We run drone-racing schools and hire fleets at several outdoor tracks, and we pay for every repair ourselves.
We need a ready-built FPV racing quadcopter, flown by the picture from its nose camera.

1. Volume is 1,500 a year, as a mid-priced product.
2. Our 250-class rules allow a motor diagonal up to 300 mm, propellers up to 5 inch and an 11.1 V, three-cell pack.
3. Mass ready to fly is at most 650 g. Full thrust is at least 2.5 times the weight.
4. It must fly six minutes at about 125 W average on our packs: 1,300 mAh, 72 x 35 x 23 mm, 115 g, with XT60 plugs.
5. Pilots change packs on the grass, without tools, in under a minute. The pack must stay in through hard landings.
6. Hard landings are daily. One corner must take ten times the craft's weight undamaged.
7. Track staff must replace any damaged corner within half an hour, with hand tools and no soldering.
8. It must carry our camera (30 mm square board, M12 lens, looking 10 degrees upward), our receiver (24 x 17 x 9 mm) and our video transmitter (26 x 19 x 6 mm).
9. The flight controller follows the common 36 mm square pattern with holes on 30.5 mm, and is set up by USB.
10. Marshals and following pilots must see it: white light ahead, and coloured light at least 120 mm wide behind.
11. With propellers fitted it must go into a storage bay 370 mm wide, 340 mm long and 65 mm high.
12. It flies in dry weather, over grass, dust and asphalt.
13. The maker is a typical model-aircraft firm. It has routing, turning, milling, printing, laser cutting and bending in house, and suppliers for castings, mouldings, stampings, extrusions, cut sheet goods, assembled circuit boards, surface finishes and hobby electronics.

# The design

**What the track does to it**

The mass budget is 541 g. All the leads may bring it nearer 580 g, so I size for 580 g, a weight of 5.7 N. Each rotor then hovers at 1.4 N and must reach 3.6 N for the 2.5 ratio. These loads are small. The landing governs: ten times the weight on one corner is 57 N. With a fleet that lands hard daily, the corner has to be a spare part.

**Fitting four discs round a nose**

Propellers 126 mm across use the 5 inch limit. I set the motors 204 mm apart across and 176 mm along, a diagonal of 269 mm. The front discs leave 204 - 126 = 78 mm, and a nose 62.8 mm wide with camera and two headlights passes with 7.6 mm a side. A square layout of the same diagonal leaves 64.5 mm, under 1 mm a side. A square at the 300 mm limit clears the nose, but it needs longer arms and measures 338 mm in a 340 mm bay.

**A sandwich with the pack inside**

On top of the craft, the pack would reach 42 + 23 = 65 mm before its strap, which is the whole height of the bay. So it lies between two plates 31.5 mm apart and goes in from behind. It tilts about 9.5 degrees and passes between the top plate's rear edge and the light bar. That gap is about 24.5 mm square to the path, for a 23 mm pack. Flats on the arm roots leave a way 37 mm wide for its 35 mm.

The floor is a 1.6 mm FR4 circuit board that also distributes the power. A structural plate with a separate power board would need another layer, and the tilted camera already leaves only 1.7 mm between the plates. The roof is 1.5 mm phenolic laminate, routed. Carbon is stiffer, but it conducts, so a chafed lead could short through it.

**One arm for every corner**

Flat arms would need separate pillars, feet and speed controller covers. One arm moulded in PA6-GF30 does all four jobs and fits every corner. At 6,000 a year, plus spares, a mould pays where printing does not. It opens up and down, so the parting line follows the crease along the flanks, and the walls have 1 degree of draft.

The weakest section is 38 mm inboard of the motor: two walls 14.5 mm deep and about 1.8 mm thick at their thinnest. At 57 N the stress is 57 x 38 / (2 x 1.8 x 14.5² / 6) = 17 MPa, or 34 MPa if one wall takes it all. Moist PA6-GF30 breaks at about 100 MPa, so it carries either as a steady load. Notches at the ribs and fatigue from daily landings still have to be worked out.

At the root, 57 N x 87 mm over a height of 29 mm puts about 170 N into each plate. Shared by two M2.5 screws, that is 23 MPa of bearing pressure in the roof and 21 MPa in the floor. Two pegs set the arm on the board. Brass heat-set inserts take the screws, because threads in plastic would wear out with repeated repairs. A milled aluminium spacer bridges the two bosses under the roof.

**Thrust without gears**

A 2204 motor of 2,300 rpm per volt gives 60 / (2π x 2,300) = 0.00415 N m per ampere, or 0.05 N m at its rated 12 A. I estimate 4.4 N of thrust at 10 A and 20,600 rpm, which takes 0.042 N m. The ideal power for that thrust through a 126 mm disc is 53 W, against 111 W supplied, so the estimate is plausible but needs a thrust stand. Direct drive on two 3 x 7 x 3 ball bearings needs no reducer.

The three-bladed propellers are moulded in PA6-GF30, two of each hand. Clockwise rotors have left-hand studs and the others right-hand, so drag tightens every nut.

**Camera and lights**

The nose bracket is milled from 6061-T6, 7 mm thick. The camera's board stands on the floor and its lens neck lies in a saddle in the bracket, which sets the tilt. Silicone holds it to the floor and the bracket. Glued to the roof, it would have to be cut free at every arm change.

Turned aluminium bezels screw into the bracket and hold the headlights. The tail light is a circuit board under a moulded polycarbonate lens, 143 mm wide, on a milled bracket. It passes under the rear propellers with about 15 mm to spare. At 1,500 a year, milling and turning suit these small metal pieces, and they need no moulds or dies.

**Current, signals and aerials**

Four 12 A speed controllers lie in the arms, each with an XT30 plug beside its root and bullet plugs to its motor. Full throttle draws 4 x 10 = 40 A through the XT60. The motor leads run under the arm's ribs and are tied at the second. A 5 V regulator on the floor feeds the flight controller and the receiver. The aerials are tied along the arms, outside the floor's copper.

Solder tails stand 1.4 mm below the floor, so a 2 mm foam pad has reliefs for them and a PET film closes these. Film, pad, battery rubber and battery stop are die-cut, which suits flat soft pieces.

**Building and mending**

Plugs are soldered to the floor first, then the pad and film go on. Arms, light bar, nose, motors and speed controllers follow, then the camera, flight controller, radio and buzzer. The roof closes the frame. Motor directions are checked before the propellers go on, and the pack comes last.

To change an arm, staff remove nine roof screws, two from below and four at the motor, all with one 2 mm key. They pull plugs and cut ties; nothing is unsoldered. Spare arms are sold with their inserts already set, and spare motors and speed controllers with their plugs already soldered on. A motor alone needs its propeller nut, four screws, one tie and three plugs.

**Check against the brief**

- Volume: the processes suit 1,500 a year. Price: not costed; parts and labour have to be priced.
- Class: met, at 269 mm diagonal, 126 mm propellers and 11.1 V.
- Mass: met at 541 g, and still met at 580 g, against 650 g; to be confirmed on a scale.
- Thrust: 4 x 4.4 / 5.7 = 3.1 times the weight by estimate; to be tested.
- Six minutes: 11.1 V x 1.3 Ah = 14.4 Wh, and 125 W for six minutes takes 12.5 Wh, 87% of the pack. To be tested, with little reserve.
- Pack change: no tools, met; the minute is to be tested. Strap, rubber and foam stop hold the pack, to be proved in landings.
- Corner landing: the arm sees 34 MPa at worst, against about 100 MPa; not shown for notches and fatigue, and to be tested.
- Corner repair: hand tools and no soldering, met; the half hour is to be tested.
- Camera, radio and controller: met, with room drawn for the 30 mm camera board at 10 degrees, the 24 x 17 x 9 mm receiver, the 26 x 19 x 6 mm transmitter and a 36 mm controller on 30.5 mm holes. Its USB port is reached with the pack out.
- Lights: two white headlights ahead, met. The lens behind is 143 mm wide, but its lamps aren't in the model yet: their colour and spacing must be chosen to light 120 mm, and its lit width is to be tested.
- Storage bay: met, at 330 x 302 x 56 mm over the propeller discs, in 370 x 340 x 65 mm.
- Dry outdoor use: to be tested for dust and grass, since motors and body are open for cooling.

Some weak spots stay open, and the lack of a main fuse must be put right before release. The lens stands more than 3 mm ahead of the bracket and can be scratched; the bracket needs a guard that reaches farther, clear of the picture. Nothing cuts off a flat pack: the pilot must watch the voltage in the picture and land at 10.5 V. A pack run flat can catch fire at its next charge, so a buzzer on the spare supply lead sounds at that voltage. It stands on the floor between the rear right arm and the battery socket, open to the top; whether it is heard over the rotors is to be tested before release, and if not, a louder one must replace it. Protection against a short is missed: the model has no main fuse, and a short after a crash could set the pack alight. One that carries 40 A, passes the motors' 64 A surge and can be changed without soldering must come first in the circuit after the battery socket. Its rating and holder have to be worked out, and its room: the floor has about 13 x 20 mm free to the left of the pack. If all four motors surge to 16 A, the 64 A briefly exceeds the XT60's continuous 60 A. Its maker's burst rating has to cover that, or the speed controllers must be limited to 14 A each, which leaves room for the lights and radio. The centre of mass lies an estimated 6 mm behind the middle, so the rear rotors carry about 53% of the weight.

design.py (build123d, millimetres) builds the pieces and their assembly, and ends with product, the parts list, where each made piece names the folder of its shop programs. Its other words: bodies: what moves as one, the first standing still; joins: how the copies of a body hold; joints: a tree, each at 0 in the pose drawn; cables: drawn only; order: each copy with the way it comes from, and how far; show: about six seconds of the product at work; in_place: wound, tied or threaded where it sits; yearly: how many are made in a year; spec: the ratings, loads, sizes and flows of such a product; turn: leaves its place by turning; drives: what moves each axis; balances: it walks, flies, swims or balances. Part 1 of 2:

FILE: design.py
"""FPV racing quadcopter, 250 class. The nose points to -y, +x is the craft's left, the feet stand on z = 0."""

import math
from functools import cache

from build123d import *


# Layout
MOTOR_X, MOTOR_Y = 102, 88
ARM_LENGTH, ARM_ANGLE = 87, 28
ARM_COS, ARM_SIN = math.cos(math.radians(ARM_ANGLE)), math.sin(math.radians(ARM_ANGLE))
ROOT_X, ROOT_Y = MOTOR_X - ARM_LENGTH * ARM_COS, MOTOR_Y - ARM_LENGTH * ARM_SIN
CORNERS = [(1, -1), (-1, -1), (-1, 1), (1, 1)]  # outputs 1 to 4: front left, front right, rear right, rear left
BLADE_ANGLES = [38, 71, 25, 64]
BOARD_TOP, ROOT_TOP, SEAT_TOP = 9, 38, 21
ROOT_SCREWS = 15
CLEAR_M2, CLEAR_M25, CLEAR_M3 = 2.2, 2.7, 3.4
SINK_M2 = 4.5  # for an ISO 10642 head

# Bottom board and its pad
BOARD_T, PAD_T, PAD_INSET = 1.6, 2, 0.3
FILM_T = 0.25  # closes the pad's reliefs for the solder joints
BOARD_WAIST, BOARD_NOSE, BOARD_TAIL = 34.8, 26.5, 32  # half widths
BOARD_FRONT, BOARD_REAR = -94.5, 103.3
BOARD_EAR = (12.5, -14.5)  # along and across the arm
STRAP_SLOT_X, STRAP_SLOT_Y, STRAP_SLOT = 17.5, 21.5, (27, 4)
TIE_SLOTS, TIE_SLOT = [(29.7, 10.5), (23, 10.5), (-29.7, 10.5)], (6, 3)
SPARE_HOLES, SPARE_HOLE = [(25.7, -9.5), (9, 4)], 3.2
HEAD_ROOM, RELIEF = 5, 3  # holes in the pad for a screw's head and for a solder joint

# Top plate and spacers
PLATE_T, SPACER_T = 1.5, 2.5
PLATE_Z = ROOT_TOP + SPACER_T
PLATE_WAIST, PLATE_NOSE, PLATE_TONGUE = 30, 25.7, 21.5  # half widths
PLATE_FRONT, PLATE_REAR = -92, 60.5
PLATE_BEVEL = 0.5  # under the rear edge, where the pack slides in
PLATE_EAR = (5.3, -11.8)
PLATE_SLOTS = [((17.7, -28.5), 26.5, 3.2, 90), ((17.7, 21), 26.5, 3.2, 90), ((13.2, 44), 10, 3.2, 0), ((14, -84.3), 10.5, 1.6, 0)]  # place, length, width, angle
PLATE_LEAD_SLOT, PLATE_LEAD_Y = (9, 3.2), -67.5
AERIAL_HOLE, AERIAL_Y = 5, -78.5
PLATE_PIN_HOLES, PLATE_PIN_HOLE = [*SPARE_HOLES, (13.7, -79.3)], 2
SPACER_BACK, SPACER_REACH, SPACER_WIDTH = 3, 5.6, 22
SPIGOT, SPIGOT_HOLE, SPIGOT_BORE, SPIGOT_CHAMFER = 4.3, 4.5, 1.5, 0.3

# Arm: x from the root screws to the motor, z from the floor
DRAFT = math.tan(math.radians(1))
ROOT_R, ROOT_RIDGE, SEAT_RIDGE = 3.6, 17, 18.2
ROOT_FLAT, ROOT_TAPER = 3.1, 0.7  # a flat on each boss leaves the pack a way of 37 between the rear roots
PEG_AT, PEG_PITCH, PEG_D, PEG_H, PEG_HOLE = 8, 12, 2.4, 1.4, 2.6  # two pegs set the root on the board
ARM_TOP = [(SPACER_REACH, ROOT_TOP), (25, 31.5), (30, 31.5), (32, 32), (37, 32), (54, 25), (60, 25), (75, SEAT_TOP), (93.5, SEAT_TOP)]
ARM_KEEL = [(93, 12), (89, 1), (88, 0), (86, 0), (85, 0.7), (81, 6.5), (65, 8.5), (49, 12.5), (29, 13), (19, 13), (13, 12.5), (11.2, BOARD_TOP)]
# The crease along each flank, which is the parting line: x, its height, half width, step in below it, step in above it
ARM_CREASE = [(-0.5, ROOT_RIDGE, 10.2, 0.1, 0.1), (4, ROOT_RIDGE, 11.8, 0.9, 0.2), (25, 30, 11.3, 1, 0.3), (29, 30, 11.2, 0.2, 0.9), (49, 14, 11.3, 0.2, 1.1), (61, 10.5, 11.2, 0.2, 1), (79, SEAT_RIDGE, 11.7, 0.2, 0.9), (95, SEAT_RIDGE, 11.7, 0.2, 0.9)]
CREASE_BEVEL = 3.2
TROUGH, GATEWAY = 8.1, 3.8  # half widths of the trough, and of the way between the root's bosses
ARM_WALL, SILL_TOP, FLOOR_TOP, FLOOR_END = 2, 22, 15, 29
RIBS, RIB_T = (35.5, 58.5), 1.8
ARCH_TOP, ARCH_WIDTH = 22.5, 9
SEAT_R, SEAT_UNDER, SEAT_HOLE = 13.9, 18, 7.5
INSERT_HOLE, INSERT_KNURL, INSERT_LENGTH = 3.5, 3.9, 5  # the standard M2.5 heat-set insert: its knurl is 0.4 over its hole
KNURL_TEETH, KNURL_LENGTH = 16, 2.5
INSERT_DEPTH, INSERT_LEAD, BOSS_CORE = 6, 0.4, 2.9  # the last millimetre takes the melt
ESC_SIZE, ESC_AT, ESC_SLOPE = (27, 16, 7.5), (18.5, 26.5), 18
ESC_RAIL_T = 1.5
BULLET_D, BULLET_LENGTH, BULLET_PITCH, BULLET_LEAD = 3, 12, 3.5, 7

# Motor 2204: z from its foot. The foot has the standard M3 cross of 16 x 19
MOTOR_HOLES = [(r * math.cos(math.radians(a)), r * math.sin(math.radians(a))) for r, a in ((9.5, 45), (8, 135), (9.5, 225), (8, 315))]
BELL_R, BELL_SKIRT, BELL_RIM, PROP_SEAT = 13.95, 4, 10.4, 17
FOOT_T, TUBE_R, TUBE_TOP = 3, 4.5, 10.6
STATOR_R, STATOR_Z, STATOR_T, TEETH, TOOTH = 11, 5.6, 4, 12, 1.6
MAGNETS, MAGNET_R, MAGNET_T, MAGNET_H = 14, 11.3, 1.5, 5
SHAFT, STUD, STUD_PITCH, STUD_LENGTH = 3, 5, 0.8, 11.5
BEARING_D, BEARING_W, BEARING_Z = 7, 3, (1, 7.6)  # 683
LEAD_R, LEAD_Z = 11, 0.95

# Propeller 5 x 3 and its nut
PROP_R, PROP_PITCH, BLADES = 63, 76, 3
HUB_D, HUB_H, HUB_BORE = 10.4, 6.5, 5.1
# radius, leading edge, trailing edge, height of the chord's middle, thickness
BLADE_ROWS = [(3.4, 2.8, -2.8, 3.2, 3), (7, 5.2, -4.3, 3.2, 2.5), (12, 7.2, -5, 3.2, 2), (20, 8.2, -5.2, 3.2, 1.7), (30, 8.5, -4.9, 3.5, 1.5), (40, 8, -4.4, 4, 1.4), (50, 6.5, -3.8, 4.6, 1.3), (57, 4.8, -3.3, 5, 1.2), (61, 3.4, -2.8, 5.2, 1.15), (PROP_R, 1.8, -1.6, 5.3, 1.1)]
BLADE_LAND, BLADE_STEEPEST = 0.7, 21
NUT_FLATS, NUT_D, NUT_HEX, NUT_H, NUT_TIP = 9, 8.8, 3, 11.5, 1.5
NUT_THREAD, NUT_DRILL, NUT_DRILLED = 6.3, 4.2, 7.6

# Nose bracket: y from the board, z = 0 at its face
NOSE_Y, NOSE_T = -93.3, 7
NOSE_H = PLATE_Z - BOARD_TOP
NOSE_LEG_X, NOSE_LEG, NOSE_SILL, NOSE_WEB = 21, 5.4, 2.2, 2.2
NOSE_SCREW_Y = NOSE_Y + NOSE_T / 2
LAMP_X, LAMP_H, LENS_H, RING_R, LENS_HOLE = 20.8, 22, 18.8, 10.6, 18.4
LIP_WIDTH, LIP_H, LIP_T = 35, 1.8, 1.2
SADDLE_T, SADDLE_TOP, SADDLE_D, SADDLE_H = 2, 15.5, 12.3, 16.5  # at the back of the lens opening, for the lens's M12 neck
WINDOW_R = 1.1
BEZEL_D, BEZEL_NOSE, BEZEL_H, BEZEL_RIM = 18.4, 13.4, 3.5, 1.2
BEZEL_THREAD, BEZEL_PITCH, BEZEL_SHANK, BEZEL_NECK, BEZEL_RELIEF, BEZEL_LEAD = 14, 1, 7, 12.6, 2, 0.7
LAMP_D, LAMP_T, LAMP_SEAT, LAMP_FLOOR, LAMP_WAY, LAMP_BOOT = 11.1, 3, 11.2, 0.7, 6, 8.5

# Light bar
BAR_Y, BAR_Z, BAR_SCREW_X = 103.5, 15, 24
BAR_BOARD, BAR_LENS, BAR_WALL = (140.5, 13, 1.6), (143.3, 15.8, 4.8), 1.2
BRACKET_W, BRACKET_H, BRACKET_T, BRACKET_POST, BRACKET_RAIL = 53, 13, 7, 10, 2.5
BRACKET_RAIL_T, BRACKET_FOOT_X = 3, 19.5
BAR_LEAD = (-60, -1)
KEY_HOLE = 2.6  # a hexagon key reaches the screws under the lens
SOLDER_PITCH = 2.4
TAPPED_M25, TAPPED_M3 = (5.2, 6.4, 2.05), (7.3, 8.6, 2.5)  # thread's depth, drilled depth, drill

# Flight controller: the standard board of 36 x 36, with holes on 30.5
FC_AT, FC_FOAM = (-3.5, -21.5), 2
FC_Z = BOARD_TOP + FC_FOAM
FC_BOARD, FC_BOARD_T, FC_HOLES = 36, 1.6, 30.5
CASE, CASE_R, CASE_H, CASE_WALL, CASE_FLOOR, CASE_SEAM, CASE_BOSS = 39, 3, 11, 1.2, 1, 0.2, 12.5
CASE_CHAMFER, PORT_REACH = 0.3, 1.4
TRAY_H = 3.5
FC_DECK = TRAY_H + FC_BOARD_T
OUTPUTS_AT, OUTPUT_WINDOW = (-13.4, -2.8), (9.4, 18.8)
PORTS = {"usb": (90, 0, 9.4, 9.5), "receiver": (0, 0, 11.4, 8.6), "main": (180, -8.9, 7, 8.6), "flexi": (270, 0, 7, 8.6)}  # side, offset, width, top
TAPPED_M2 = (3.6, 4.3, 1.6)

# Plugs on the bottom board; headers have the standard pitch of 2.54
PITCH, PIN, PIN_H, PIN_HOLE, PLUG_H = 2.54, 0.64, 6, 1, 14
TAIL = 3  # every connector's solder tails, which stand 1.4 below the board
HEADERS = {"camera": (-27.6, -33.6), "video": (-27.6, -30.2), "5 V": (26, -22.5)}
LAMP_HEADERS = [(21.7, -69, 90), (-21.7, -69, -90)]
LAMP_PLUG, LAMP_KEY = (5.8, 4.4, 12), (4, 0.8, 9)  # the header's wall stands between the plug's two ribs
XT30, XT30_PITCH, XT30_PIN, XT30_HOLE, XT30_KEY = (10.2, 5.2, 15), 5, 1.6, 1.8, 1.5  # the standard XT30, upright
POWER_PLUG_BACK, POWER_PLUG_ASIDE = 7.1, (4, 4, -9.5, -9.5)
XT60, XT60_AT, XT60_PITCH, XT60_PIN, XT60_HOLE = (8.1, 15.5, 16), (-25.5, 83), 7.2, 3.5, 4.5  # the standard XT60, upright
XT60_GRIP, XT60_TONGUE, XT60_CUP, XT60_WALL, XT60_KEY = 8, 7.5, 4, 1, 2.5
BAR_PADS, VIDEO_PADS = (25.5, 89), (-27, 27)  # the video pads stand ahead of the XT30

# Camera, radio and battery
CAMERA_Y, CAMERA_TILT, CAMERA_BOARD, CAMERA_T, CAMERA_REACH = -78, 10, 30, 1.6, 19
LENS_D, LENS_THREAD, LENS_NECK = 14, 12, (7, 10.4)  # the bare thread between holder and lens head
CAMERA_LIFT = 2.6  # the lens passes over the saddle and drops into it
BEAD = (24, 5)  # length and leg
RECEIVER, RECEIVER_Y = (24, 17, 9), -63
TRANSMITTER, TRANSMITTER_AT = (6, 26, 19), (-22.5, 12)  # on edge beside the pack
AERIAL_D, AERIAL_LENGTH, AERIAL_AT, AERIAL_TIE_AT = 3, 31, (44, 12.2, 20.5), 55.5
AERIAL_ARMS = [0, 1, 2]  # the receiver's two on the front arms, the video aerial on the rear right
TIE_W, TIE_T, TIE_HEAD = 2.5, 0.8, (3.6, 3.6, 2.4)
BATTERY, BATTERY_FRONT = (35, 72, 23), 7
GRIP_T, GRIP_WAIST, GRIP_REAR = 0.5, 30, 95  # rubber under the pack and along its way in
STOP, STOP_NOTCH = (34, 15, 8), (14, 10.5)  # foam ahead of the pack, notched for the USB plug
BATTERY_Y, BATTERY_Z = BATTERY_FRONT + BATTERY[1] / 2, BOARD_TOP + GRIP_T
BATTERY_TOP = BATTERY_Z + BATTERY[2]
BATTERY_OUTLET, BATTERY_OUTLET_AT = (8, 9, 6.5), (12, 73)
BATTERY_PIVOT, BATTERY_TILT = (0, 9, 125), 9.5  # the pack swings up behind and slides out over the light bar
STRAP_W, STRAP_T, STRAP_Y = 20, 1.2, 24
BAR_PLUG_AT, BAR_PLUG_ANGLE, BAR_PLUG = (-41, 5), 168, (16, 6, 4)  # on the light bar's forward face
SPARE_PLUG_AT, SPARE_PLUG = (24, 3), (9, 14, 3.6)  # against the underside of the rear right arm
BUZZER_AT, BUZZER_D, BUZZER_H = (10, -18.8), 12, 12  # along and across that arm, between it and the battery socket

UP = (Align.CENTER, Align.CENTER, Align.MIN)
DOWN = (Align.CENTER, Align.CENTER, Align.MAX)


def both_sides(points):
    return [(s * x, y) for x, y in points for s in (1, -1)]


def mirrored(half):
    """A closed outline from its +x half."""
    return [*half, *((-x, y) for x, y in reversed(half))]


def on_arm(u, v, sx=1, sy=1):
    """The place in plan of a point u along an arm and v across it, toward the nearer end of the craft."""
    return sx * (ROOT_X + u * ARM_COS - v * ARM_SIN), sy * (ROOT_Y + u * ARM_SIN + v * ARM_COS)


def ear(corner, waist, end):
    """A plate's edge round a rear arm root, from the waist to the half width of its end."""
    u, v = corner
    back = (waist - ROOT_X + v * ARM_SIN) / ARM_COS
    over = (ROOT_X + u * ARM_COS - end) / ARM_SIN
    return [on_arm(back, v), on_arm(u, v), on_arm(u, over)]


def front(points):
    return [(x, -y) for x, y in reversed(points)]


ROOT_HOLES = [on_arm(0, s * ROOT_SCREWS / 2, *corner) for corner in CORNERS for s in (1, -1)]
NOSE_HOLES = both_sides([(NOSE_LEG_X, NOSE_SCREW_Y)])
BRACKET_HOLES = both_sides([(BRACKET_FOOT_X, BAR_Y - BRACKET_T / 2)])
PEG_HOLES = [on_arm(PEG_AT, s * PEG_PITCH / 2, *corner) for corner in CORNERS for s in (1, -1)]
POWER_PLUGS = [(*on_arm(-POWER_PLUG_BACK, v, sx, sy), 90 + sx * sy * ARM_ANGLE) for v, (sx, sy) in zip(POWER_PLUG_ASIDE, CORNERS)]
FC_CORNERS = both_sides([(FC_HOLES / 2, FC_HOLES / 2), (FC_HOLES / 2, -FC_HOLES / 2)])


def placed(places):
    """Locations from (x, y, angle)."""
    return [Location((x, y), angle) for x, y, angle in places]


def blind_thread(d, sizes):
    """A tapped hole with its drilled end, from z = 0 down."""
    thread, drilled, drill = sizes
    with BuildPart(mode=Mode.PRIVATE) as hole:
        Cylinder(d / 2, thread, align=DOWN)
        Cylinder(drill / 2, drilled, align=DOWN)
    return hole.part


def turned(profile):
    """A body of revolution about z from (radius, z) corners."""
    with BuildPart(mode=Mode.PRIVATE) as body:
        with BuildSketch(Plane.XZ):
            Polygon(*profile, align=None)
        revolve(axis=Axis.Z)
    return body.part


def across(profile, reach=40):
    """A side view of (x, z) corners, drawn out to both sides."""
    with BuildPart(mode=Mode.PRIVATE) as body:
        with BuildSketch(Plane.XZ):
            Polygon(*profile, align=None)
        extrude(amount=reach, both=True)
    return body.part


# ---- Frame


@cache
def board_outline():
    notch = LIP_WIDTH / 2 + WINDOW_R + 0.3
    half = [(notch, NOSE_Y + LIP_T), (notch + 0.8, BOARD_FRONT), (BOARD_NOSE, BOARD_FRONT), *front(ear(BOARD_EAR, BOARD_WAIST, BOARD_NOSE)), *ear(BOARD_EAR, BOARD_WAIST, BOARD_TAIL), (BOARD_TAIL, BOARD_REAR)]
    with BuildSketch(mode=Mode.PRIVATE) as outline:
        Polygon(*mirrored(half), align=None)
        fillet([v for v in outline.vertices() if abs(v.X) > BOARD_NOSE - 1], 3.5)
        fillet([v for v in outline.vertices() if abs(v.X) < notch + 2], 0.8)
    return outline.sketch


@cache
def board_slots():
    with BuildSketch(mode=Mode.PRIVATE) as slots:
        with Locations(both_sides([(STRAP_SLOT_X, STRAP_SLOT_Y)])):
            SlotOverall(*STRAP_SLOT, rotation=90)
        with Locations(TIE_SLOTS):
            SlotOverall(*TIE_SLOT, rotation=90)
    return slots.sketch


def make_bottom_board():
    with BuildPart() as board:
        with BuildSketch():
            add(board_outline())
            add(board_slots(), mode=Mode.SUBTRACT)
            with Locations(ROOT_HOLES + BRACKET_HOLES):
                Circle(CLEAR_M25 / 2, mode=Mode.SUBTRACT)
            with Locations(both_sides(SPARE_HOLES)):
                Circle(SPARE_HOLE / 2, mode=Mode.SUBTRACT)
            with Locations(NOSE_HOLES):
                Circle(CLEAR_M3 / 2, mode=Mode.SUBTRACT)
            with Locations(XT60_AT), GridLocations(0, XT60_PITCH, 1, 2):
                Circle(XT60_HOLE / 2, mode=Mode.SUBTRACT)
            with Locations(PEG_HOLES):
                Circle(PEG_HOLE / 2, mode=Mode.SUBTRACT)
            with Locations(placed(POWER_PLUGS)), GridLocations(XT30_PITCH, 0, 2, 1):
                Circle(XT30_HOLE / 2, mode=Mode.SUBTRACT)
            with Locations(*HEADERS.values()), GridLocations(PITCH, 0, 3, 1):
                Circle(PIN_HOLE / 2, mode=Mode.SUBTRACT)
            with Locations(placed(LAMP_HEADERS)), GridLocations(PITCH, 0, 2, 1):
                Circle(PIN_HOLE / 2, mode=Mode.SUBTRACT)
        extrude(amount=BOARD_T)
    return board.part


@cache
def film_outline():
    """Pad and film stop short of the screws at both ends"""
    with BuildSketch(mode=Mode.PRIVATE) as film:
        add(board_outline())
        offset(amount=-PAD_INSET)
        with Locations(both_sides([(NOSE_LEG_X + 4, NOSE_SCREW_Y - 4), (BRACKET_FOOT_X + 4, BAR_Y + 1)])):
            RectangleRounded(16, 16, 3, mode=Mode.SUBTRACT)
        with Locations(both_sides([(BOARD_TAIL, BAR_Y + 1)])):
            Rectangle(12, 16, mode=Mode.SUBTRACT)
        with Locations(both_sides([(STRAP_SLOT_X, STRAP_SLOT_Y)])):
            SlotOverall(*STRAP_SLOT, rotation=90, mode=Mode.SUBTRACT)
        with Locations(TIE_SLOTS[-1]):
            SlotOverall(*TIE_SLOT, rotation=90, mode=Mode.SUBTRACT)
        with Locations(ROOT_HOLES):
            Circle(HEAD_ROOM / 2, mode=Mode.SUBTRACT)
        with Locations(both_sides(SPARE_HOLES)):
            Circle(SPARE_HOLE / 2, mode=Mode.SUBTRACT)
    return film.sketch


@cache
def pad_outline():
    """A relief takes each row of solder joints"""
    (x, front_y), (_, rear_y) = HEADERS["camera"], HEADERS["video"]
    with BuildSketch(mode=Mode.PRIVATE) as pad:
        add(film_outline())
        with Locations(XT60_AT):
            SlotCenterToCenter(XT60_PITCH, 2 * RELIEF, rotation=90, mode=Mode.SUBTRACT)
        with Locations(placed(POWER_PLUGS)):
            SlotCenterToCenter(XT30_PITCH, RELIEF, mode=Mode.SUBTRACT)
        with Locations(placed(LAMP_HEADERS) + placed([(*BAR_PADS, 0)])):
            SlotCenterToCenter(PITCH, RELIEF, mode=Mode.SUBTRACT)
        with Locations(HEADERS["5 V"], VIDEO_PADS):
            SlotCenterToCenter(2 * PITCH, RELIEF, mode=Mode.SUBTRACT)
        with Locations((x, (front_y + rear_y) / 2)):
            RectangleRounded(3 * PITCH, rear_y - front_y + PITCH, 1, mode=Mode.SUBTRACT)
    return pad.sketch


def make_underside_pad():
    with BuildPart() as pad:
        extrude(pad_outline(), amount=PAD_T)
    return pad.part


def make_underside_film():
    with BuildPart() as film:
        extrude(film_outline(), amount=FILM_T)
    return film.part


@cache
def grip_outline():
    """Narrow between the strap's slots, as wide as the pack behind them."""
    shoulder, side = STRAP_SLOT_Y + STRAP_SLOT[0] / 2 + 1, BATTERY[0] / 2
    with BuildSketch(mode=Mode.PRIVATE) as outline:
        Polygon(*mirrored([(GRIP_WAIST / 2, BATTERY_FRONT + 0.5), (GRIP_WAIST / 2, shoulder), (side, shoulder + 3), (side, GRIP_REAR)]), align=None)
        fillet(outline.vertices(), 2)
    return outline.sketch


def make_battery_pad():
    with BuildPart() as pad:
        extrude(grip_outline(), amount=GRIP_T)
    return pad.part


@cache
def stop_outline():
    with BuildSketch(mode=Mode.PRIVATE) as outline:
        Rectangle(*STOP[:2], align=(Align.CENTER, Align.MIN))
        with Locations((FC_AT[0], STOP[1])):
            Rectangle(*STOP_NOTCH, align=(Align.CENTER, Align.MAX), mode=Mode.SUBTRACT)
        fillet(outline.vertices(), 1)
    return outline.sketch


def make_battery_stop():
    with BuildPart() as stop:
        extrude(stop_outline(), amount=STOP[2])
    return stop.part


@cache
def plate_outline():
    shoulder = NOSE_Y + NOSE_T + 0.4
    tail = ROOT_X + PLATE_EAR[0] / ARM_COS - (PLATE_REAR - ROOT_Y) * ARM_SIN / ARM_COS
    half = [(5, PLATE_FRONT), (PLATE_TONGUE, PLATE_FRONT), (PLATE_TONGUE, shoulder), (PLATE_NOSE, shoulder), *front(ear(PLATE_EAR, PLATE_WAIST, PLATE_NOSE)), *ear(PLATE_EAR, PLATE_WAIST, tail)]
    with BuildSketch(mode=Mode.PRIVATE) as outline:
        Polygon(*mirrored([(2.5, NOSE_Y), *half]), align=None)
        fillet(outline.vertices(), 1.6)
    return outline.sketch


@cache
def plate_slots():
    with BuildSketch(mode=Mode.PRIVATE) as slots:
        for place, length, width, angle in PLATE_SLOTS:
            with Locations(both_sides([place])):
                SlotOverall(length, width, rotation=angle)
        with Locations((0, PLATE_LEAD_Y)):
            SlotOverall(*PLATE_LEAD_SLOT)
    return slots.sketch


PLATE_HOLES = {CLEAR_M25: [*ROOT_HOLES, (0, NOSE_SCREW_Y)], SPIGOT_HOLE: [on_arm(0, 0, *corner) for corner in CORNERS], PLATE_PIN_HOLE: both_sides(PLATE_PIN_HOLES), AERIAL_HOLE: [(0, AERIAL_Y)]}


def make_top_plate():
    with BuildPart() as plate:
        with BuildSketch():
            add(plate_outline())
            add(plate_slots(), mode=Mode.SUBTRACT)
            for d, places in PLATE_HOLES.items():
                with Locations(places):
                    Circle(d / 2, mode=Mode.SUBTRACT)
        extrude(amount=PLATE_T)
        with BuildSketch(Plane.YZ), Locations((PLATE_REAR, 0)):
            Polygon((-PLATE_BEVEL - 1, -1), (1, -1), (1, PLATE_BEVEL + 1), align=None)
        extrude(amount=PLATE_WAIST, both=True, mode=Mode.SUBTRACT)
    return plate.part


@cache
def spacer_outline():
    with BuildSketch(mode=Mode.PRIVATE) as outline:
        with Locations((-SPACER_BACK, 0)):
            Rectangle(SPACER_BACK + SPACER_REACH, SPACER_WIDTH, align=(Align.MIN, Align.CENTER))
        fillet(outline.vertices().group_by(Axis.X)[0], 3.5)
        fillet(outline.vertices().group_by(Axis.X)[-1], 1)
    return outline.sketch


def make_arm_spacer():
    with BuildPart() as spacer:
        extrude(spacer_outline(), amount=SPACER_T)
        Cylinder(SPIGOT / 2, SPACER_T + PLATE_T, align=UP)
        chamfer(spacer.edges().sort_by(Axis.Z)[-1], SPIGOT_CHAMFER)
        Hole(SPIGOT_BORE / 2)
        with GridLocations(0, ROOT_SCREWS, 1, 2):
            Hole(CLEAR_M25 / 2)
    return spacer.part


def crease_section(x, z, half, below, above):
    low, high = z - CREASE_BEVEL, z + CREASE_BEVEL
    flank = [(half - below - DRAFT * (low + 1), -1), (half - below, low), (half, z), (half - above, high), (half - above - DRAFT * (40 - high), 40)]
    return Wire.make_polygon([(x, y, h) for y, h in mirrored(flank)])


def trough(profile, half, z, way):
    """A room in the arm, half wide at height z, that widens by the draft upward (way 1) or downward (-1)."""
    with BuildPart(mode=Mode.PRIVATE) as room:
        with BuildSketch(Plane.YZ):
            Polygon(*mirrored([(half + way * DRAFT * (h - z), h) for h in (-10, 50)]), align=None)
        extrude(amount=130, both=True)
        add(across(profile), mode=Mode.INTERSECT)
    return room.part


def esc_place():
    return Location((ESC_AT[0], 0, ESC_AT[1]), (0, ESC_SLOPE, 0))


@cache
def arm_upper_rooms():
    """The three bays, and the way for the leads between the bosses."""
    top, lean, rib = 41, 0.4, RIB_T / 2
    floor, sill = BOARD_TOP + ARM_WALL, ARM_WALL - ROOT_R
    seat_edge = ARM_LENGTH - SEAT_R + 0.6
    first = [(ROOT_R - 0.2, top), (ROOT_R + lean, floor), (10, floor), (12, FLOOR_TOP), (RIBS[0] - rib - lean, FLOOR_TOP), (RIBS[0] - rib + 0.1, top)]
    second = [(RIBS[0] + rib - 0.1, top), (RIBS[0] + rib + lean, SEAT_UNDER), (RIBS[1] - rib - 0.1, SEAT_UNDER), (RIBS[1] - rib + lean, top)]
    third = [(RIBS[1] + rib - lean, top), (RIBS[1] + rib + 0.1, SEAT_UNDER), (seat_edge, SEAT_UNDER), (seat_edge + 1, top)]
    way = [(-6, top), (-6, SILL_TOP), (sill, SILL_TOP), (sill + 0.2, floor), (6, floor), (6, top)]
    with BuildPart(mode=Mode.PRIVATE) as rooms:
        for bay in (first, second, third):
            add(trough(bay, TROUGH, SEAT_UNDER, 1))
        add(trough(way, GATEWAY, SEAT_UNDER, 1))
        add(esc_rails(), mode=Mode.SUBTRACT)
    return rooms.part


def esc_rails():
    """Two sloping ribs on the floor, on which the speed controller lies."""
    ends = [esc_place() * Pos(x, 0, -ESC_SIZE[2] / 2) for x in (-17, 10)]
    (x0, _, z0), (x1, _, z1) = (tuple(end.position) for end in ends)
    rail = trough([(x0, BOARD_TOP), (x0, z0), (x1, z1), (x1 + 1, BOARD_TOP)], ESC_RAIL_T / 2, z1, -1)
    return [Pos(0, s * (GATEWAY + ESC_RAIL_T), 0) * rail for s in (1, -1)]


@cache
def arm_lower_rooms():
    """The open underside from the first bay to the feet, the arch in the first rib, and room for the motor's screws."""
    with BuildPart(mode=Mode.PRIVATE) as rooms:
        add(trough([(FLOOR_END - 1.5, -1), (FLOOR_END, SEAT_UNDER), (110, SEAT_UNDER), (110, -1)], TROUGH, SEAT_UNDER, -1))
        with BuildSketch(Plane.XY.offset(SEAT_UNDER - 1)):
            with Locations((RIBS[0], 0)):
                Rectangle(5, ARCH_WIDTH + 1)
        extrude(amount=ARCH_TOP - SEAT_UNDER + 1, taper=5)
        with Locations((ARM_LENGTH, 0, SEAT_UNDER)), Locations(MOTOR_HOLES):
            Cone(3.45, 3.15, SEAT_UNDER + 1, align=DOWN)
    return rooms.part


@cache
def arm_skin():
    with BuildPart(mode=Mode.PRIVATE) as skin:
        add(Solid.make_loft([crease_section(*row) for row in ARM_CREASE], ruled=True))
        add(across([(-2, BOARD_TOP), (-2, ROOT_TOP), *ARM_TOP, (ARM_TOP[-1][0] + 0.2, SEAT_RIDGE), *ARM_KEEL]), mode=Mode.INTERSECT)
        with BuildSketch(Plane.XY.offset(ROOT_RIDGE)) as root:
            SlotOverall(ROOT_SCREWS + 2 * ROOT_R, 2 * ROOT_R, rotation=90)
        extrude(root.sketch, amount=ROOT_TOP - ROOT_RIDGE, taper=ROOT_TAPER)
        extrude(root.sketch, amount=BOARD_TOP - ROOT_RIDGE, taper=ROOT_TAPER)
        flat = [(ROOT_FLAT - math.tan(math.radians(ROOT_TAPER)) * abs(z - ROOT_RIDGE), z) for z in (0, ROOT_RIDGE, PLATE_Z)]
        with Locations(placed([(0, s * ROOT_SCREWS / 2, 180 - s * ARM_ANGLE) for s in (1, -1)])):
            add(across([*flat, (2 * ROOT_R, PLATE_Z), (2 * ROOT_R, 0)], ROOT_R), mode=Mode.SUBTRACT)
        with Locations((PEG_AT, 0, BOARD_TOP)), GridLocations(0, PEG_PITCH, 1, 2):
            add(turned([(0, 0), (PEG_D / 2, 0), (PEG_D / 2 - 0.02, 0.4 - PEG_H), (PEG_D / 2 - 0.4, -PEG_H), (0, -PEG_H)]))
        with Locations((ARM_LENGTH, 0)):
            add(turned([(0, SEAT_RIDGE - 1.5), (SEAT_R - 1.2, SEAT_RIDGE - 1.5), (SEAT_R, SEAT_RIDGE), (SEAT_R - 0.1, SEAT_TOP), (0, SEAT_TOP)]))
    return skin.part


def boss_bore():
    """Seats for a heat-set insert at each end of a root's boss, each with a lead-in, and the cored way between them."""
    seat, mouth, core = INSERT_HOLE / 2, INSERT_KNURL / 2, BOSS_CORE / 2
    end = [(0, 0), (mouth, 0), (mouth, INSERT_LEAD - 0.2), (seat, INSERT_LEAD), (seat, INSERT_DEPTH), (core + 0.15, INSERT_DEPTH)]
    return turned([*((r, BOARD_TOP + h) for r, h in end), (core, (BOARD_TOP + ROOT_TOP) / 2), *((r, ROOT_TOP - h) for r, h in reversed(end))])


@cache
def make_arm():
    with BuildPart() as arm:
        add(arm_skin())
        add(arm_upper_rooms(), mode=Mode.SUBTRACT)
        add(arm_lower_rooms(), mode=Mode.SUBTRACT)
        with GridLocations(0, ROOT_SCREWS, 1, 2):
            add(boss_bore(), mode=Mode.SUBTRACT)
        with Locations((ARM_LENGTH, 0, SEAT_TOP)):
            Cone(SEAT_HOLE / 2 - 0.1, SEAT_HOLE / 2, 5, align=DOWN, mode=Mode.SUBTRACT)
            with Locations(MOTOR_HOLES):
                Cone(CLEAR_M3 / 2, CLEAR_M3 / 2 + 0.08, 4, align=DOWN, mode=Mode.SUBTRACT)
    return arm.part


# ---- Nose and tail


@cache
def nose_outline():
    side, flat = NOSE_LEG_X + NOSE_LEG / 2, PLATE_TONGUE + 0.3
    with BuildSketch(mode=Mode.PRIVATE) as outline:
        Rectangle(2 * side, NOSE_H - 1, align=(Align.CENTER, Align.MIN))
        Rectangle(2 * LAMP_X, NOSE_H, align=(Align.CENTER, Align.MIN))
        Rectangle(LIP_WIDTH, LIP_H, align=(Align.CENTER, Align.MAX))
        with Locations(both_sides([(LAMP_X, LAMP_H)])):
            Circle(RING_R)
        Polygon(*mirrored([(flat, NOSE_H), (flat + 3, NOSE_H + 2)]), align=None, mode=Mode.SUBTRACT)
        fillet([v for v in outline.vertices() if abs(abs(v.X) - side) < 0.01 and v.Y > 1], 2.1)
        fillet([v for v in outline.vertices() if abs(abs(v.X) - LIP_WIDTH / 2) < 0.01 and abs(v.Y) < 0.01], WINDOW_R)
    return outline.sketch


@cache
def nose_windows():
    """What the three rings and the web leave open inside the frame."""
    with BuildSketch(mode=Mode.PRIVATE) as windows:
        with Locations((0, NOSE_SILL)):
            Rectangle(2 * NOSE_LEG_X - NOSE_LEG, NOSE_H - NOSE_SILL - 1.3, align=(Align.CENTER, Align.MIN))
        Rectangle(NOSE_WEB, 2 * NOSE_H, mode=Mode.SUBTRACT)
        with Locations((0, NOSE_H)):
            Rectangle(7, 10, mode=Mode.SUBTRACT)
        with Locations((0, LENS_H), *both_sides([(LAMP_X, LAMP_H)])):
            Circle(RING_R, mode=Mode.SUBTRACT)
        offset(amount=-WINDOW_R, kind=Kind.INTERSECTION)
        offset(amount=WINDOW_R)
    return windows.sketch


@cache
def lens_way():
    """What the saddle leaves open of the lens opening."""
    with BuildSketch(mode=Mode.PRIVATE) as way:
        with Locations((0, LENS_H)):
            Circle(LENS_HOLE / 2)
        Rectangle(2 * LENS_HOLE, 2 * SADDLE_TOP, mode=Mode.SUBTRACT)
        with Locations((0, SADDLE_H)):
            Circle(SADDLE_D / 2)
        corners = [v for v in way.vertices() if abs(v.Y - SADDLE_TOP) < 0.01]
        fillet([v for v in corners if abs(v.X) > SADDLE_D / 2], WINDOW_R)
        fillet([v for v in way.vertices() if abs(v.Y - SADDLE_TOP) < 0.01 and abs(v.X) < SADDLE_D / 2], 0.5)
    return way.sketch


def make_nose_bracket():
    with BuildPart() as nose:
        with BuildSketch():
            add(nose_outline())
            add(nose_windows(), mode=Mode.SUBTRACT)
            add(lens_way(), mode=Mode.SUBTRACT)
            with Locations(both_sides([(LAMP_X, LAMP_H)])):
                Circle(BEZEL_THREAD / 2, mode=Mode.SUBTRACT)
        extrude(amount=-NOSE_T)
        with Locations((0, LENS_H)):
            Cylinder(LENS_HOLE / 2, NOSE_T - SADDLE_T, align=DOWN, mode=Mode.SUBTRACT)
        with Locations((0, 0, -LIP_T)):
            Box(2 * NOSE_LEG_X, 5, NOSE_T, align=(Align.CENTER, Align.MAX, Align.MAX), mode=Mode.SUBTRACT)
        with Locations([Location((x, 0, -NOSE_T / 2), (90, 0, 0)) for x in (NOSE_LEG_X, -NOSE_LEG_X)]):
            add(blind_thread(3, TAPPED_M3), mode=Mode.SUBTRACT)
        with Locations(Location((0, NOSE_H, -NOSE_T / 2), (-90, 0, 0))):
            Cylinder(2.5 / 2, NOSE_H - LENS_H, align=DOWN, mode=Mode.SUBTRACT)
    return nose.part


def make_headlight_bezel():
    rim, thread, neck = BEZEL_D / 2, BEZEL_THREAD / 2, BEZEL_NECK / 2
    with BuildPart() as bezel:
        add(turned([(0, BEZEL_H), (BEZEL_NOSE / 2, BEZEL_H), (rim, BEZEL_RIM), (rim, 0), (neck, 0), (neck, -BEZEL_RELIEF), (thread, -BEZEL_RELIEF), (thread, BEZEL_LEAD - BEZEL_SHANK), (thread - BEZEL_LEAD, -BEZEL_SHANK), (0, -BEZEL_SHANK)]))
        with Locations((0, 0, BEZEL_H)):
            CounterBoreHole(LAMP_WAY / 2, LAMP_SEAT / 2, BEZEL_H - LAMP_FLOOR)
    return bezel.part


@cache
def bracket_outline():
    with BuildSketch(mode=Mode.PRIVATE) as outline:
        Rectangle(BRACKET_W, BRACKET_H, align=(Align.CENTER, Align.MIN))
        fillet(outline.vertices().group_by(Axis.Y)[-1], 1.5)
    return outline.sketch


@cache
def bracket_window():
    with BuildSketch(mode=Mode.PRIVATE) as window:
        with Locations((0, BRACKET_H / 2)):
            RectangleRounded(BRACKET_W - 2 * BRACKET_POST, BRACKET_H - 2 * BRACKET_RAIL, 2.2)
    return window.sketch


def make_light_bar_bracket():
    with BuildPart() as bracket:
        with BuildSketch():
            add(bracket_outline())
            add(bracket_window(), mode=Mode.SUBTRACT)
            with Locations(both_sides([(BAR_SCREW_X, BAR_Z - BOARD_TOP)])):
                Circle(2.5 / 2, mode=Mode.SUBTRACT)
        extrude(amount=-BRACKET_T)
        with Locations((0, BRACKET_H - BRACKET_RAIL, -BRACKET_RAIL_T)):  # the top rail is thinner than the posts
            Box(2 * BRACKET_W, BRACKET_H, BRACKET_T, align=(Align.CENTER, Align.MIN, Align.MAX), mode=Mode.SUBTRACT)
        with Locations([Location((x, 0, -BRACKET_T / 2), (90, 0, 0)) for x in (BRACKET_FOOT_X, -BRACKET_FOOT_X)]):
            add(blind_thread(2.5, TAPPED_M25), mode=Mode.SUBTRACT)
    return bracket.part


@cache
def bar_outline():
    with BuildSketch(mode=Mode.PRIVATE) as outline:
        RectangleRounded(*BAR_BOARD[:2], 1)
    return outline.sketch


def make_light_bar_board():
    with BuildPart() as board:
        extrude(bar_outline(), amount=BAR_BOARD[2])
        with Locations(both_sides([(BAR_SCREW_X, 0)])):
            Hole(CLEAR_M25 / 2)
    return board.part


@cache
def lens_room():
    """The board's rebate, and the room for the lamps behind it."""
    length, height, thick = BAR_BOARD
    with BuildPart(mode=Mode.PRIVATE) as room:
        with BuildSketch():
            RectangleRounded(length + 0.3, height + 0.3, 0.6)
        extrude(amount=thick, taper=1.5)
        with BuildSketch(Plane.XY.offset(thick)):
            RectangleRounded(length - 0.8, height - 0.8, 0.6)
        extrude(amount=BAR_LENS[2] - BAR_WALL - thick, taper=1.5)
    return room.part


def make_light_bar_lens():
    with BuildPart() as lens:
        with BuildSketch():
            RectangleRounded(*BAR_LENS[:2], 1.5)
        extrude(amount=BAR_LENS[2], taper=1.5)
        fillet(lens.edges().group_by(Axis.Z)[-1], 0.8)
        add(lens_room(), mode=Mode.SUBTRACT)
        with Locations((0, 0, BAR_LENS[2])), Locations(both_sides([(BAR_SCREW_X, 0)])):
            Cone(KEY_HOLE / 2 - 0.1, KEY_HOLE / 2, 2 * BAR_WALL, align=DOWN, mode=Mode.SUBTRACT)
    return lens.part


# ---- Flight controller


@cache
def case_outline(inset=0):
    with BuildSketch(mode=Mode.PRIVATE) as outline:
        RectangleRounded(CASE - 2 * inset, CASE - 2 * inset, CASE_R - inset)
    return outline.sketch


@cache
def case_pocket():
    """The room between the four corner bosses"""
    inside = CASE - 2 * CASE_WALL
    with BuildSketch(mode=Mode.PRIVATE) as pocket:
        Rectangle(inside, 2 * CASE_BOSS)
        Rectangle(2 * CASE_BOSS, inside)
        fillet([v for v in pocket.vertices() if max(abs(v.X), abs(v.Y)) < CASE_BOSS + 1], 2.7)
        fillet([v for v in pocket.vertices() if max(abs(v.X), abs(v.Y)) > inside / 2 - 0.1], 1.6)
    return pocket.sketch


@cache
def output_window():
    with BuildSketch(mode=Mode.PRIVATE) as window:
        with Locations(OUTPUTS_AT):
            RectangleRounded(*OUTPUT_WINDOW, 3.2)
    return window.sketch


def port_place(name):
    """At the case's wall, x outward."""
    side, shift, _, _ = PORTS[name]
    return Rot(0, 0, side) * Pos(CASE / 2, shift)


def make_controller_tray():
    with BuildPart() as tray:
        extrude(case_outline(), amount=TRAY_H)
        with BuildSketch(Plane.XY.offset(CASE_FLOOR)):
            add(case_pocket())
        extrude(amount=TRAY_H, mode=Mode.SUBTRACT)
        with Locations(Plane.XY.rotated((0, 180, 0))), Locations(FC_CORNERS):
            CounterSinkHole(CLEAR_M2 / 2, SINK_M2 / 2, counter_sink_angle=90)
    return tray.part


def make_controller_lid():
    with BuildPart() as lid:
        with BuildSketch(Plane.XY.offset(CASE_H)):
            add(case_outline())
        extrude(amount=TRAY_H + CASE_SEAM - CASE_H)
        chamfer(lid.edges().group_by(Axis.Z)[-1], CASE_CHAMFER)
        extrude(case_outline(CASE_WALL), amount=FC_DECK, mode=Mode.SUBTRACT)
        extrude(case_pocket(), amount=CASE_H - CASE_FLOOR, mode=Mode.SUBTRACT)
        extrude(output_window(), amount=CASE_H, mode=Mode.SUBTRACT)
        for name, (_, _, width, top) in PORTS.items():
            with BuildSketch(), Locations(port_place(name)):
                RectangleRounded(2 * PORT_REACH + 3, width, 1.5)
            extrude(amount=top, mode=Mode.SUBTRACT)
        with Locations([Location((x, y, FC_DECK), (180, 0, 0)) for x, y in FC_CORNERS]):
            add(blind_thread(2, TAPPED_M2), mode=Mode.SUBTRACT)
    return lid.part


@cache
def controller_outline():
    with BuildSketch(mode=Mode.PRIVATE) as outline:
        RectangleRounded(FC_BOARD, FC_BOARD, 2)
    return outline.sketch


def make_controller_board():
    with BuildPart() as board:
        extrude(controller_outline(), amount=FC_BOARD_T)
        with Locations(FC_CORNERS):
            Hole(CLEAR_M2 / 2)
        with Locations(OUTPUTS_AT), GridLocations(PITCH, PITCH, 3, 6):
            Hole(PIN_HOLE / 2)
    return board.part


@cache
def foam_outline():
    with BuildSketch(mode=Mode.PRIVATE) as outline:
        RectangleRounded(CASE - 3, CASE - 3, 2)
    return outline.sketch


def make_controller_foam():
    with BuildPart() as foam:
        extrude(foam_outline(), amount=FC_FOAM)
    return foam.part


# ---- Propellers


def chord(row, hand):
    """The trailing and the leading edge of a blade's section as (y, z). The pitch is flattened near the hub."""
    r, lead, trail, z, _ = row
    slope = min(PROP_PITCH / (2 * math.pi * r), math.tan(math.radians(BLADE_STEEPEST)))
    rise = slope * (lead - trail) / 2
    return (hand * trail, z - rise), (hand * lead, z + rise)


def blade_section(row, hand):
    """An aerofoil with a nearly flat face and a cambered back, thickest a third behind the leading edge."""
    (y0, z0), (y1, z1) = chord(row, hand)
    belly = row[4] - BLADE_LAND
    shape = [(0, 0), (0.2, 0.5), (0.45, 0.9), (0.68, 1), (0.88, 0.68), (1, 0)]
    back, face = ([Vector(row[0], y0 + (y1 - y0) * t, z0 + (z1 - z0) * t + side * (BLADE_LAND / 2 + share * belly * f)) for t, f in shape] for side, share in ((1, 0.85), (-1, 0.15)))
    return Wire([Edge.make_spline(back), Edge.make_line(back[-1], face[-1]), Edge.make_spline(face[::-1]), Edge.make_line(face[0], back[0])])


@cache
def propeller_blank(hand):
    """Hand 1 lifts when it turns anticlockwise, seen from above."""
    with BuildPart(mode=Mode.PRIVATE) as blank:
        add(turned([(0, 0), (HUB_D / 2 - 0.1, 0), (HUB_D / 2, HUB_H / 2), (HUB_D / 2 - 0.1, HUB_H), (0, HUB_H)]))
        with PolarLocations(0, BLADES):
            add(Solid.make_loft([blade_section(row, hand) for row in BLADE_ROWS]))
    return blank.part


def propeller(hand):
    with BuildPart() as prop:
        add(propeller_blank(hand))
        Hole(HUB_BORE / 2)  # for the M5 stud
    return prop.part


def make_propeller_anticlockwise():
    return propeller(1)


def make_propeller_clockwise():
    return propeller(-1)


@cache
def nut_profile():
    """A hexagon's envelope, then an ogive that ends in a round tip."""
    r, corner = NUT_D / 2, NUT_FLATS / math.sqrt(3)
    with BuildSketch(mode=Mode.PRIVATE) as profile:
        with BuildLine():
            Polyline((0, NUT_H), (0, 0), (corner, 0), (corner, NUT_HEX - 0.5), (r, NUT_HEX))
            TangentArc((r, NUT_HEX), (NUT_TIP - 0.6, NUT_H), tangent=(0, 1))
            Line((NUT_TIP - 0.6, NUT_H), (0, NUT_H))
        make_face()
        fillet(profile.vertices().group_by(Axis.Y)[-1].sort_by(Axis.X)[-1], NUT_TIP)
    return profile.sketch


def propeller_nut():
    with BuildPart() as nut:
        with BuildSketch(Plane.XZ):
            add(nut_profile())
        revolve(axis=Axis.Z)
        with BuildSketch():
            RegularPolygon(NUT_FLATS / 2, 6, major_radius=False)
        extrude(amount=NUT_H, mode=Mode.INTERSECT)
        with Locations(Rot(180, 0, 0)):
            add(blind_thread(STUD, (NUT_THREAD, NUT_DRILLED, NUT_DRILL)), mode=Mode.SUBTRACT)
    return nut.part


def make_propeller_nut_right_hand():
    return propeller_nut()


def make_propeller_nut_left_hand():
    return propeller_nut()


# ---- Motor, bought whole


def ring(inner, outer, z, height):
    with BuildPart() as body:
        with BuildSketch(Plane.XY.offset(z)):
            Circle(outer)
            Circle(inner, mode=Mode.SUBTRACT)
        extrude(amount=height)
    return body.part


def make_motor_base():
    seat = BEARING_D / 2
    with BuildPart() as base:
        with BuildSketch():
            with PolarLocations(0, 2, 45, 180):
                Rectangle(2 * BELL_R, 6.4)
            Circle(BELL_R - 0.4, mode=Mode.INTERSECT)
        extrude(amount=FOOT_T)
        add(turned([(12.2, 1.9), (BELL_R - 0.1, 1.9), (BELL_R - 0.1, 3.4), (12.2, 3.4)]))
        Cylinder(TUBE_R + 0.5, STATOR_Z, align=UP)
        Cylinder(TUBE_R, TUBE_TOP, align=UP)
        step = BEARING_Z[0] + BEARING_W
        add(turned([(0, 0), (seat, 0), (seat, step), (seat - 0.5, step), (seat - 0.5, BEARING_Z[1]), (seat, BEARING_Z[1]), (seat, TUBE_TOP), (0, TUBE_TOP)]), mode=Mode.SUBTRACT)
        with Locations(MOTOR_HOLES):
            Cylinder(3 / 2, FOOT_T, align=UP, mode=Mode.SUBTRACT)
    return base.part


@cache
def make_motor_stator():
    with BuildPart() as stator:
        with BuildSketch(Plane.XY.offset(STATOR_Z)):
            Circle(STATOR_R)
            Circle(STATOR_R - 0.8, mode=Mode.SUBTRACT)
            with PolarLocations(STATOR_R, TEETH, 180 / TEETH):
                Rectangle(3, 1.4, mode=Mode.SUBTRACT)
            with PolarLocations(8, TEETH):
                Rectangle(5, TOOTH)
            Circle(5.8)
            Circle(TUBE_R, mode=Mode.SUBTRACT)
        extrude(amount=STATOR_T)
    return stator.part


def make_motor_windings():
    middle = STATOR_Z + STATOR_T / 2
    with BuildPart(mode=Mode.PRIVATE) as coil:
        for r, width, height in ((6, 2.9, 6), (9.8, 4.7, 6.8)):
            with BuildSketch(Plane.YZ.offset(r)), Locations((0, middle)):
                RectangleRounded(width, height, width / 2 - 0.3)
        loft()
        with Locations((8, 0, middle)):
            Box(6, TOOTH, STATOR_T, mode=Mode.SUBTRACT)
    with BuildPart() as windings:
        with PolarLocations(0, TEETH):
            add(coil.part)
        add(turned([(5.3, 4.2), (6.5, 4.2), (6.5, 5.3), (5.3, 5.3)]))  # links between the coils
        with Locations((1.5 - LEAD_R, 0, 0.1)):
            Box(3, 5, 4.7, align=UP)  # sleeved joints of the three leads
    return windings.part


def make_motor_bell():
    shaft, stud, top = SHAFT / 2, STUD / 2, PROP_SEAT + STUD_LENGTH
    with BuildPart() as bell:
        add(turned([(shaft, TUBE_TOP), (2.1, TUBE_TOP), (2.1, 11.2), (4, 11.7), (11.6, 11.3), (12.4, BELL_RIM), (BELL_R, BELL_RIM), (BELL_R, 11.3), (BELL_R - 0.6, 12), (12, 12.1), (6.3, 13.2), (5, 15), (5, PROP_SEAT), (stud, PROP_SEAT), (stud, top - 0.5), (stud - 0.5, top), (0, top), (0, PROP_SEAT), (shaft, PROP_SEAT)]))
        with BuildSketch() as vents:
            Circle(12)
            Circle(6.4, mode=Mode.SUBTRACT)
            with PolarLocations(0, 3):
                Rectangle(30, 2.6, mode=Mode.SUBTRACT)
            fillet(vents.vertices(), 1.2)
        extrude(amount=PROP_SEAT, mode=Mode.SUBTRACT)
    return bell.part


def make_motor_magnet_ring():
    return ring(MAGNET_R + MAGNET_T, BELL_R, BELL_SKIRT, BELL_RIM - BELL_SKIRT)


def make_motor_magnet():
    with BuildPart() as magnet:
        with BuildSketch(Plane.XZ), Locations((MAGNET_R + MAGNET_T / 2, STATOR_Z + STATOR_T / 2)):
            Rectangle(MAGNET_T, MAGNET_H)
        revolve(axis=Axis.Z, revolution_arc=0.8 * 360 / MAGNETS)
    return magnet.part


def make_motor_shaft():
    r, groove = SHAFT / 2, 2.3 / 2  # groove for a DIN 6799 clip
    return turned([(0, -1), (r, -1), (r, 0.1), (groove, 0.1), (groove, 0.7), (r, 0.7), (r, PROP_SEAT), (0, PROP_SEAT)])


def make_motor_washer():
    return ring(SHAFT / 2, 2.2, 0.7, 0.3)


def make_motor_circlip():
    with BuildPart() as clip:
        add(ring(2.3 / 2, 3, 0.1, 0.6))
        Box(4, 1.9, 2, align=(Align.MIN, Align.CENTER, Align.MIN), mode=Mode.SUBTRACT)
    return clip.part


def make_motor_bearing_inner_ring():
    return ring(SHAFT / 2, 2.15, 0, BEARING_W)


def make_motor_bearing_outer_ring():
    r = BEARING_D / 2
    return turned([(2.2, 0.3), (2.9, 0.3), (2.9, 0), (r, 0), (r, BEARING_W), (2.9, BEARING_W), (2.9, BEARING_W - 0.3), (2.2, BEARING_W - 0.3)])


# ---- Bought electrics


@cache
def make_speed_controller_board():
    length, width, height = ESC_SIZE
    with BuildPart() as board:
        Box(length, width - 0.97, 1.2)
        with Locations((3, 0, 0.6)), GridLocations(6.5, 4.6, 2, 3):
            Box(5, 4, 1.5, align=UP)  # six switches
        with Locations((-8, 0, 0.6)):
            Box(4.3, 7.3, height / 2 - 1.1, align=UP)  # capacitor
        with Locations((0, 0, -0.6)):
            Box(7, 7, height / 2 - 1.1, align=DOWN)  # processor and its pad
    return board.part


def make_speed_controller_sleeve():
    """Shrunk on: it stands high over the capacitor and sinks over the switches."""
    length, width, height = ESC_SIZE
    rows = [(-length / 2, 0), (-5, 0), (-2, 1), (2.5, 1), (4, 0.7), (9, 1), (length / 2, 1.8)]  # x, how far it sinks
    with BuildPart() as sleeve:
        for wall, mode in ((0, Mode.ADD), (0.5, Mode.SUBTRACT)):
            for x, sunk in rows:
                with BuildSketch(Plane.YZ.offset(x)), Locations((0, -sunk / 2)):
                    RectangleRounded(width - 2 * wall, height - sunk - 2 * wall, 2 - wall)
            loft(ruled=True, mode=mode)
    return sleeve.part


def make_motor_plug():
    """A pair of 2 mm bullets in its sleeve, along x. Swapping two of the three turns the motor round."""
    with BuildPart() as pair:
        with BuildSketch(Plane.YZ):
            Circle(BULLET_D / 2)
        extrude(amount=BULLET_LENGTH)
        chamfer(pair.edges().filter_by(GeomType.CIRCLE), 0.4)
    return pair.part


def make_headlight_lamp():
    with BuildPart() as lamp:
        Cylinder(LAMP_D / 2, LAMP_T, align=UP)
        fillet(lamp.edges().sort_by(Axis.Z)[-1], 0.6)
        Cylinder(LAMP_WAY / 2 - 0.2, LAMP_BOOT, align=DOWN)  # its driver, sleeved
    return lamp.part

def make_camera():
    """It looks along z; the lens has the standard M12 x 0.5 mount."""
    r, neck, (start, end) = LENS_D / 2, LENS_THREAD / 2, LENS_NECK
    with BuildPart() as camera:
        Box(CAMERA_BOARD, CAMERA_BOARD, CAMERA_T, align=DOWN)
        Box(15, 15, 3.5, align=UP)
        add(turned([(0, 0), (r, 0), (r, start), (neck, start), (neck, end), (r, end), (r, CAMERA_REACH - 0.5), (r - 0.5, CAMERA_REACH), (5, CAMERA_REACH), (4.2, CAMERA_REACH - 0.8), (0, CAMERA_REACH - 0.8)]))
        with Locations((-6, 3, -CAMERA_T)):
            Box(7, 3.5, 3, align=DOWN)  # its socket and plug
    return camera.part


def make_camera_glass():
    with BuildPart() as glass:
        with BuildSketch(Plane.XZ):
            with BuildLine():
                Polyline((0, 0.7), (0, 0), (3.8, 0))
                TangentArc((0, 0.7), (3.8, 0), tangent=(1, 0))
            make_face()
        revolve(axis=Axis.Z)
    return glass.part


def camera_place():
    """Its board stands on the bottom board, which levels the horizon; the lens's neck lies in the saddle, which sets the tilt and takes a knock."""
    tilt = math.radians(CAMERA_TILT)
    return Location((0, CAMERA_Y, BOARD_TOP + CAMERA_BOARD / 2 * math.cos(tilt) + CAMERA_T * math.sin(tilt)), (90 - CAMERA_TILT, 0, 0))


def make_lower_silicone_bead():
    """A fillet behind the foot of the camera's board"""
    length, leg = BEAD
    with BuildPart() as bead:
        with BuildSketch(Plane.YZ), Locations((CAMERA_Y - 1, BOARD_TOP)):
            Polygon((0, 0), (leg, 0), (0, leg), align=None)
        extrude(amount=length / 2, both=True)
        add(camera_place() * make_camera(), mode=Mode.SUBTRACT)
    return bead.part


def make_upper_silicone_bead():
    """It fills the lens opening over the saddle and keeps the neck down in it, so that the top plate lifts off freely"""
    with BuildPart() as bead:
        with BuildSketch(Plane.XZ.offset(-NOSE_Y - NOSE_T)), Locations((0, BOARD_TOP)):
            with Locations((0, LENS_H)):
                Circle(LENS_HOLE / 2)
            Rectangle(2 * LENS_HOLE, 2 * SADDLE_H, mode=Mode.SUBTRACT)
        extrude(amount=SADDLE_T)
        add(camera_place() * make_camera(), mode=Mode.SUBTRACT)
    return bead.part


def block(size, radius, align=UP):
    with BuildPart() as body:
        Box(*size, align=align)
        fillet(body.edges(), radius)
    return body.part


def make_receiver():
    return block(RECEIVER, 1)


def make_video_transmitter():
    """Sleeved; its coil, channel switches and socket face outward."""
    thick, length, height = TRANSMITTER
    with BuildPart() as unit:
        add(block(TRANSMITTER, 1))
        with BuildSketch(Plane.YZ.offset(-thick / 2)):
            with Locations((8, 12)):
                Circle(3)
            with Locations((-8, 6), (-8, 14)):
                Rectangle(7, 4.5)
        extrude(amount=-2)
    return unit.part


def make_aerial():
    """The sleeved end of a coaxial lead, along x."""
    with BuildPart() as aerial:
        with BuildSketch(Plane.YZ):
            Circle(AERIAL_D / 2)
        extrude(amount=AERIAL_LENGTH)
        fillet(aerial.edges().filter_by(GeomType.CIRCLE), 0.8)
    return aerial.part


def make_battery():
    with BuildPart() as pack:
        add(block(BATTERY, 2))
        with Locations((BATTERY_OUTLET_AT[0], BATTERY_OUTLET_AT[1] - BATTERY_Y, BATTERY[2] - 2)):
            add(block(BATTERY_OUTLET, 1))
    return pack.part


def make_battery_strap():
    low = BOARD_TOP - BOARD_T - PAD_T - FILM_T
    with BuildPart() as strap:
        with BuildSketch(Plane.XZ), Locations((0, (low + BATTERY_TOP) / 2)):
            RectangleRounded(BATTERY[0] + 2 * STRAP_T, BATTERY_TOP - low + 2 * STRAP_T, 0.9 + STRAP_T)
            RectangleRounded(BATTERY[0], BATTERY_TOP - low, 0.9, mode=Mode.SUBTRACT)
        extrude(amount=STRAP_W / 2, both=True)
    return strap.part


def header(pins, rows, pulled=0):
    with BuildPart() as strip:
        Box(pins * PITCH, rows * PITCH, PITCH, align=UP)
        with Locations((pulled * PITCH / 2, 0, -TAIL)), GridLocations(PITCH, PITCH, pins - pulled, rows):
            Box(PIN, PIN, TAIL + PITCH + PIN_H, align=UP)
    return strip.part


def contacts(pins, blocked=0):
    """The ways of a plug's spring contacts."""
    return [Pos((k - (pins - 1) / 2) * PITCH, 0) * Solid.make_box(PIN - 0.03, PIN - 0.03, PIN_H + 1, Plane((0.015 - PIN / 2, 0.015 - PIN / 2, 0))) for k in range(blocked, pins)]


def servo_plug(blocked=0):
    with BuildPart() as housing:
        Box(3 * PITCH, PITCH - 0.06, PLUG_H, align=UP)
        add(contacts(3, blocked), mode=Mode.SUBTRACT)
    return housing.part


def make_output_header():
    return header(3, 6)


def make_three_pin_header():
    return header(3, 1)


def make_supply_header():
    """Its idle first pin is pulled, as the key for the 5 V lead"""
    return header(3, 1, pulled=1)


def make_two_pin_header():
    with BuildPart() as strip:
        add(header(2, 1))
        with Locations((0, PITCH / 2)):
            Box(*LAMP_KEY, align=(Align.CENTER, Align.MIN, Align.MIN))
    return strip.part


def make_signal_plug():
    return servo_plug()


def make_supply_plug():
    """Its first way is blocked: it goes on the 5 V header one way round, and on neither 12 V header."""
    return servo_plug(blocked=1)


def make_headlight_plug():
    width, thick, _ = LAMP_KEY
    with BuildPart() as housing:
        with Locations((0, PITCH / 2 + thick)):
            Box(*LAMP_PLUG, align=(Align.CENTER, Align.MAX, Align.MIN))
            Box(width + 0.2, thick + 0.05, LAMP_PLUG[2], align=(Align.CENTER, Align.MAX, Align.MIN), mode=Mode.SUBTRACT)
        add(contacts(2), mode=Mode.SUBTRACT)
    return housing.part


def make_receiver_plug():
    with BuildPart() as pair:
        Box(7, 10, 2.9, align=(Align.MAX, Align.CENTER, Align.MIN))
    return pair.part


def make_power_plug():
    """A mated XT30; the two keying bevels mark the minus pole."""
    with BuildPart() as pair:
        Box(*XT30, align=UP)
        chamfer(pair.edges().filter_by(Axis.Z).group_by(Axis.X)[0], XT30_KEY)
        with GridLocations(XT30_PITCH, 0, 2, 1):
            Cylinder(XT30_PIN / 2, TAIL, align=DOWN)
    return pair.part


def xt60_section(inset=0):
    """The standard XT60 section; its two keying bevels mark the minus pole."""
    with BuildSketch(mode=Mode.PRIVATE) as section:
        Rectangle(XT60[0] - 2 * inset, XT60[1] - 2 * inset)
        chamfer(section.vertices().group_by(Axis.Y)[-1], XT60_KEY - 0.6 * inset)
    return section.sketch


def make_battery_socket():
    with BuildPart() as socket:
        extrude(xt60_section(), amount=XT60[2])
        with BuildSketch(Plane.XY.offset(XT60[2])):
            add(xt60_section(XT60_WALL))
            with GridLocations(0, XT60_PITCH, 1, 2):
                Circle(XT60_PIN / 2, mode=Mode.SUBTRACT)
        extrude(amount=-XT60_TONGUE - 0.5, mode=Mode.SUBTRACT)
        with GridLocations(0, XT60_PITCH, 1, 2):
            Cylinder(XT60_HOLE / 2 - 0.15, TAIL, align=DOWN)
    return socket.part


def make_battery_plug():
    with BuildPart() as plug_half:
        extrude(xt60_section(), amount=XT60_GRIP)
        with BuildSketch():
            add(xt60_section(XT60_WALL + 0.1))
            with GridLocations(0, XT60_PITCH, 1, 2):
                Circle(XT60_PIN / 2 - 0.02, mode=Mode.SUBTRACT)  # the slit pins spring into it
        extrude(amount=-XT60_TONGUE)
        with Locations((0, 0, XT60_GRIP)), GridLocations(0, XT60_PITCH, 1, 2):
            Cylinder(XT60_HOLE / 2, XT60_CUP, align=UP)  # sleeved solder cups
    return plug_half.part


def make_light_bar_plug():
    length, width, height = BAR_PLUG
    with BuildPart() as pair:
        Box(length, width - 1, height - 0.8)
        with Locations((length / 8, 0)):
            Box(length / 2, width, height)
    return pair.part
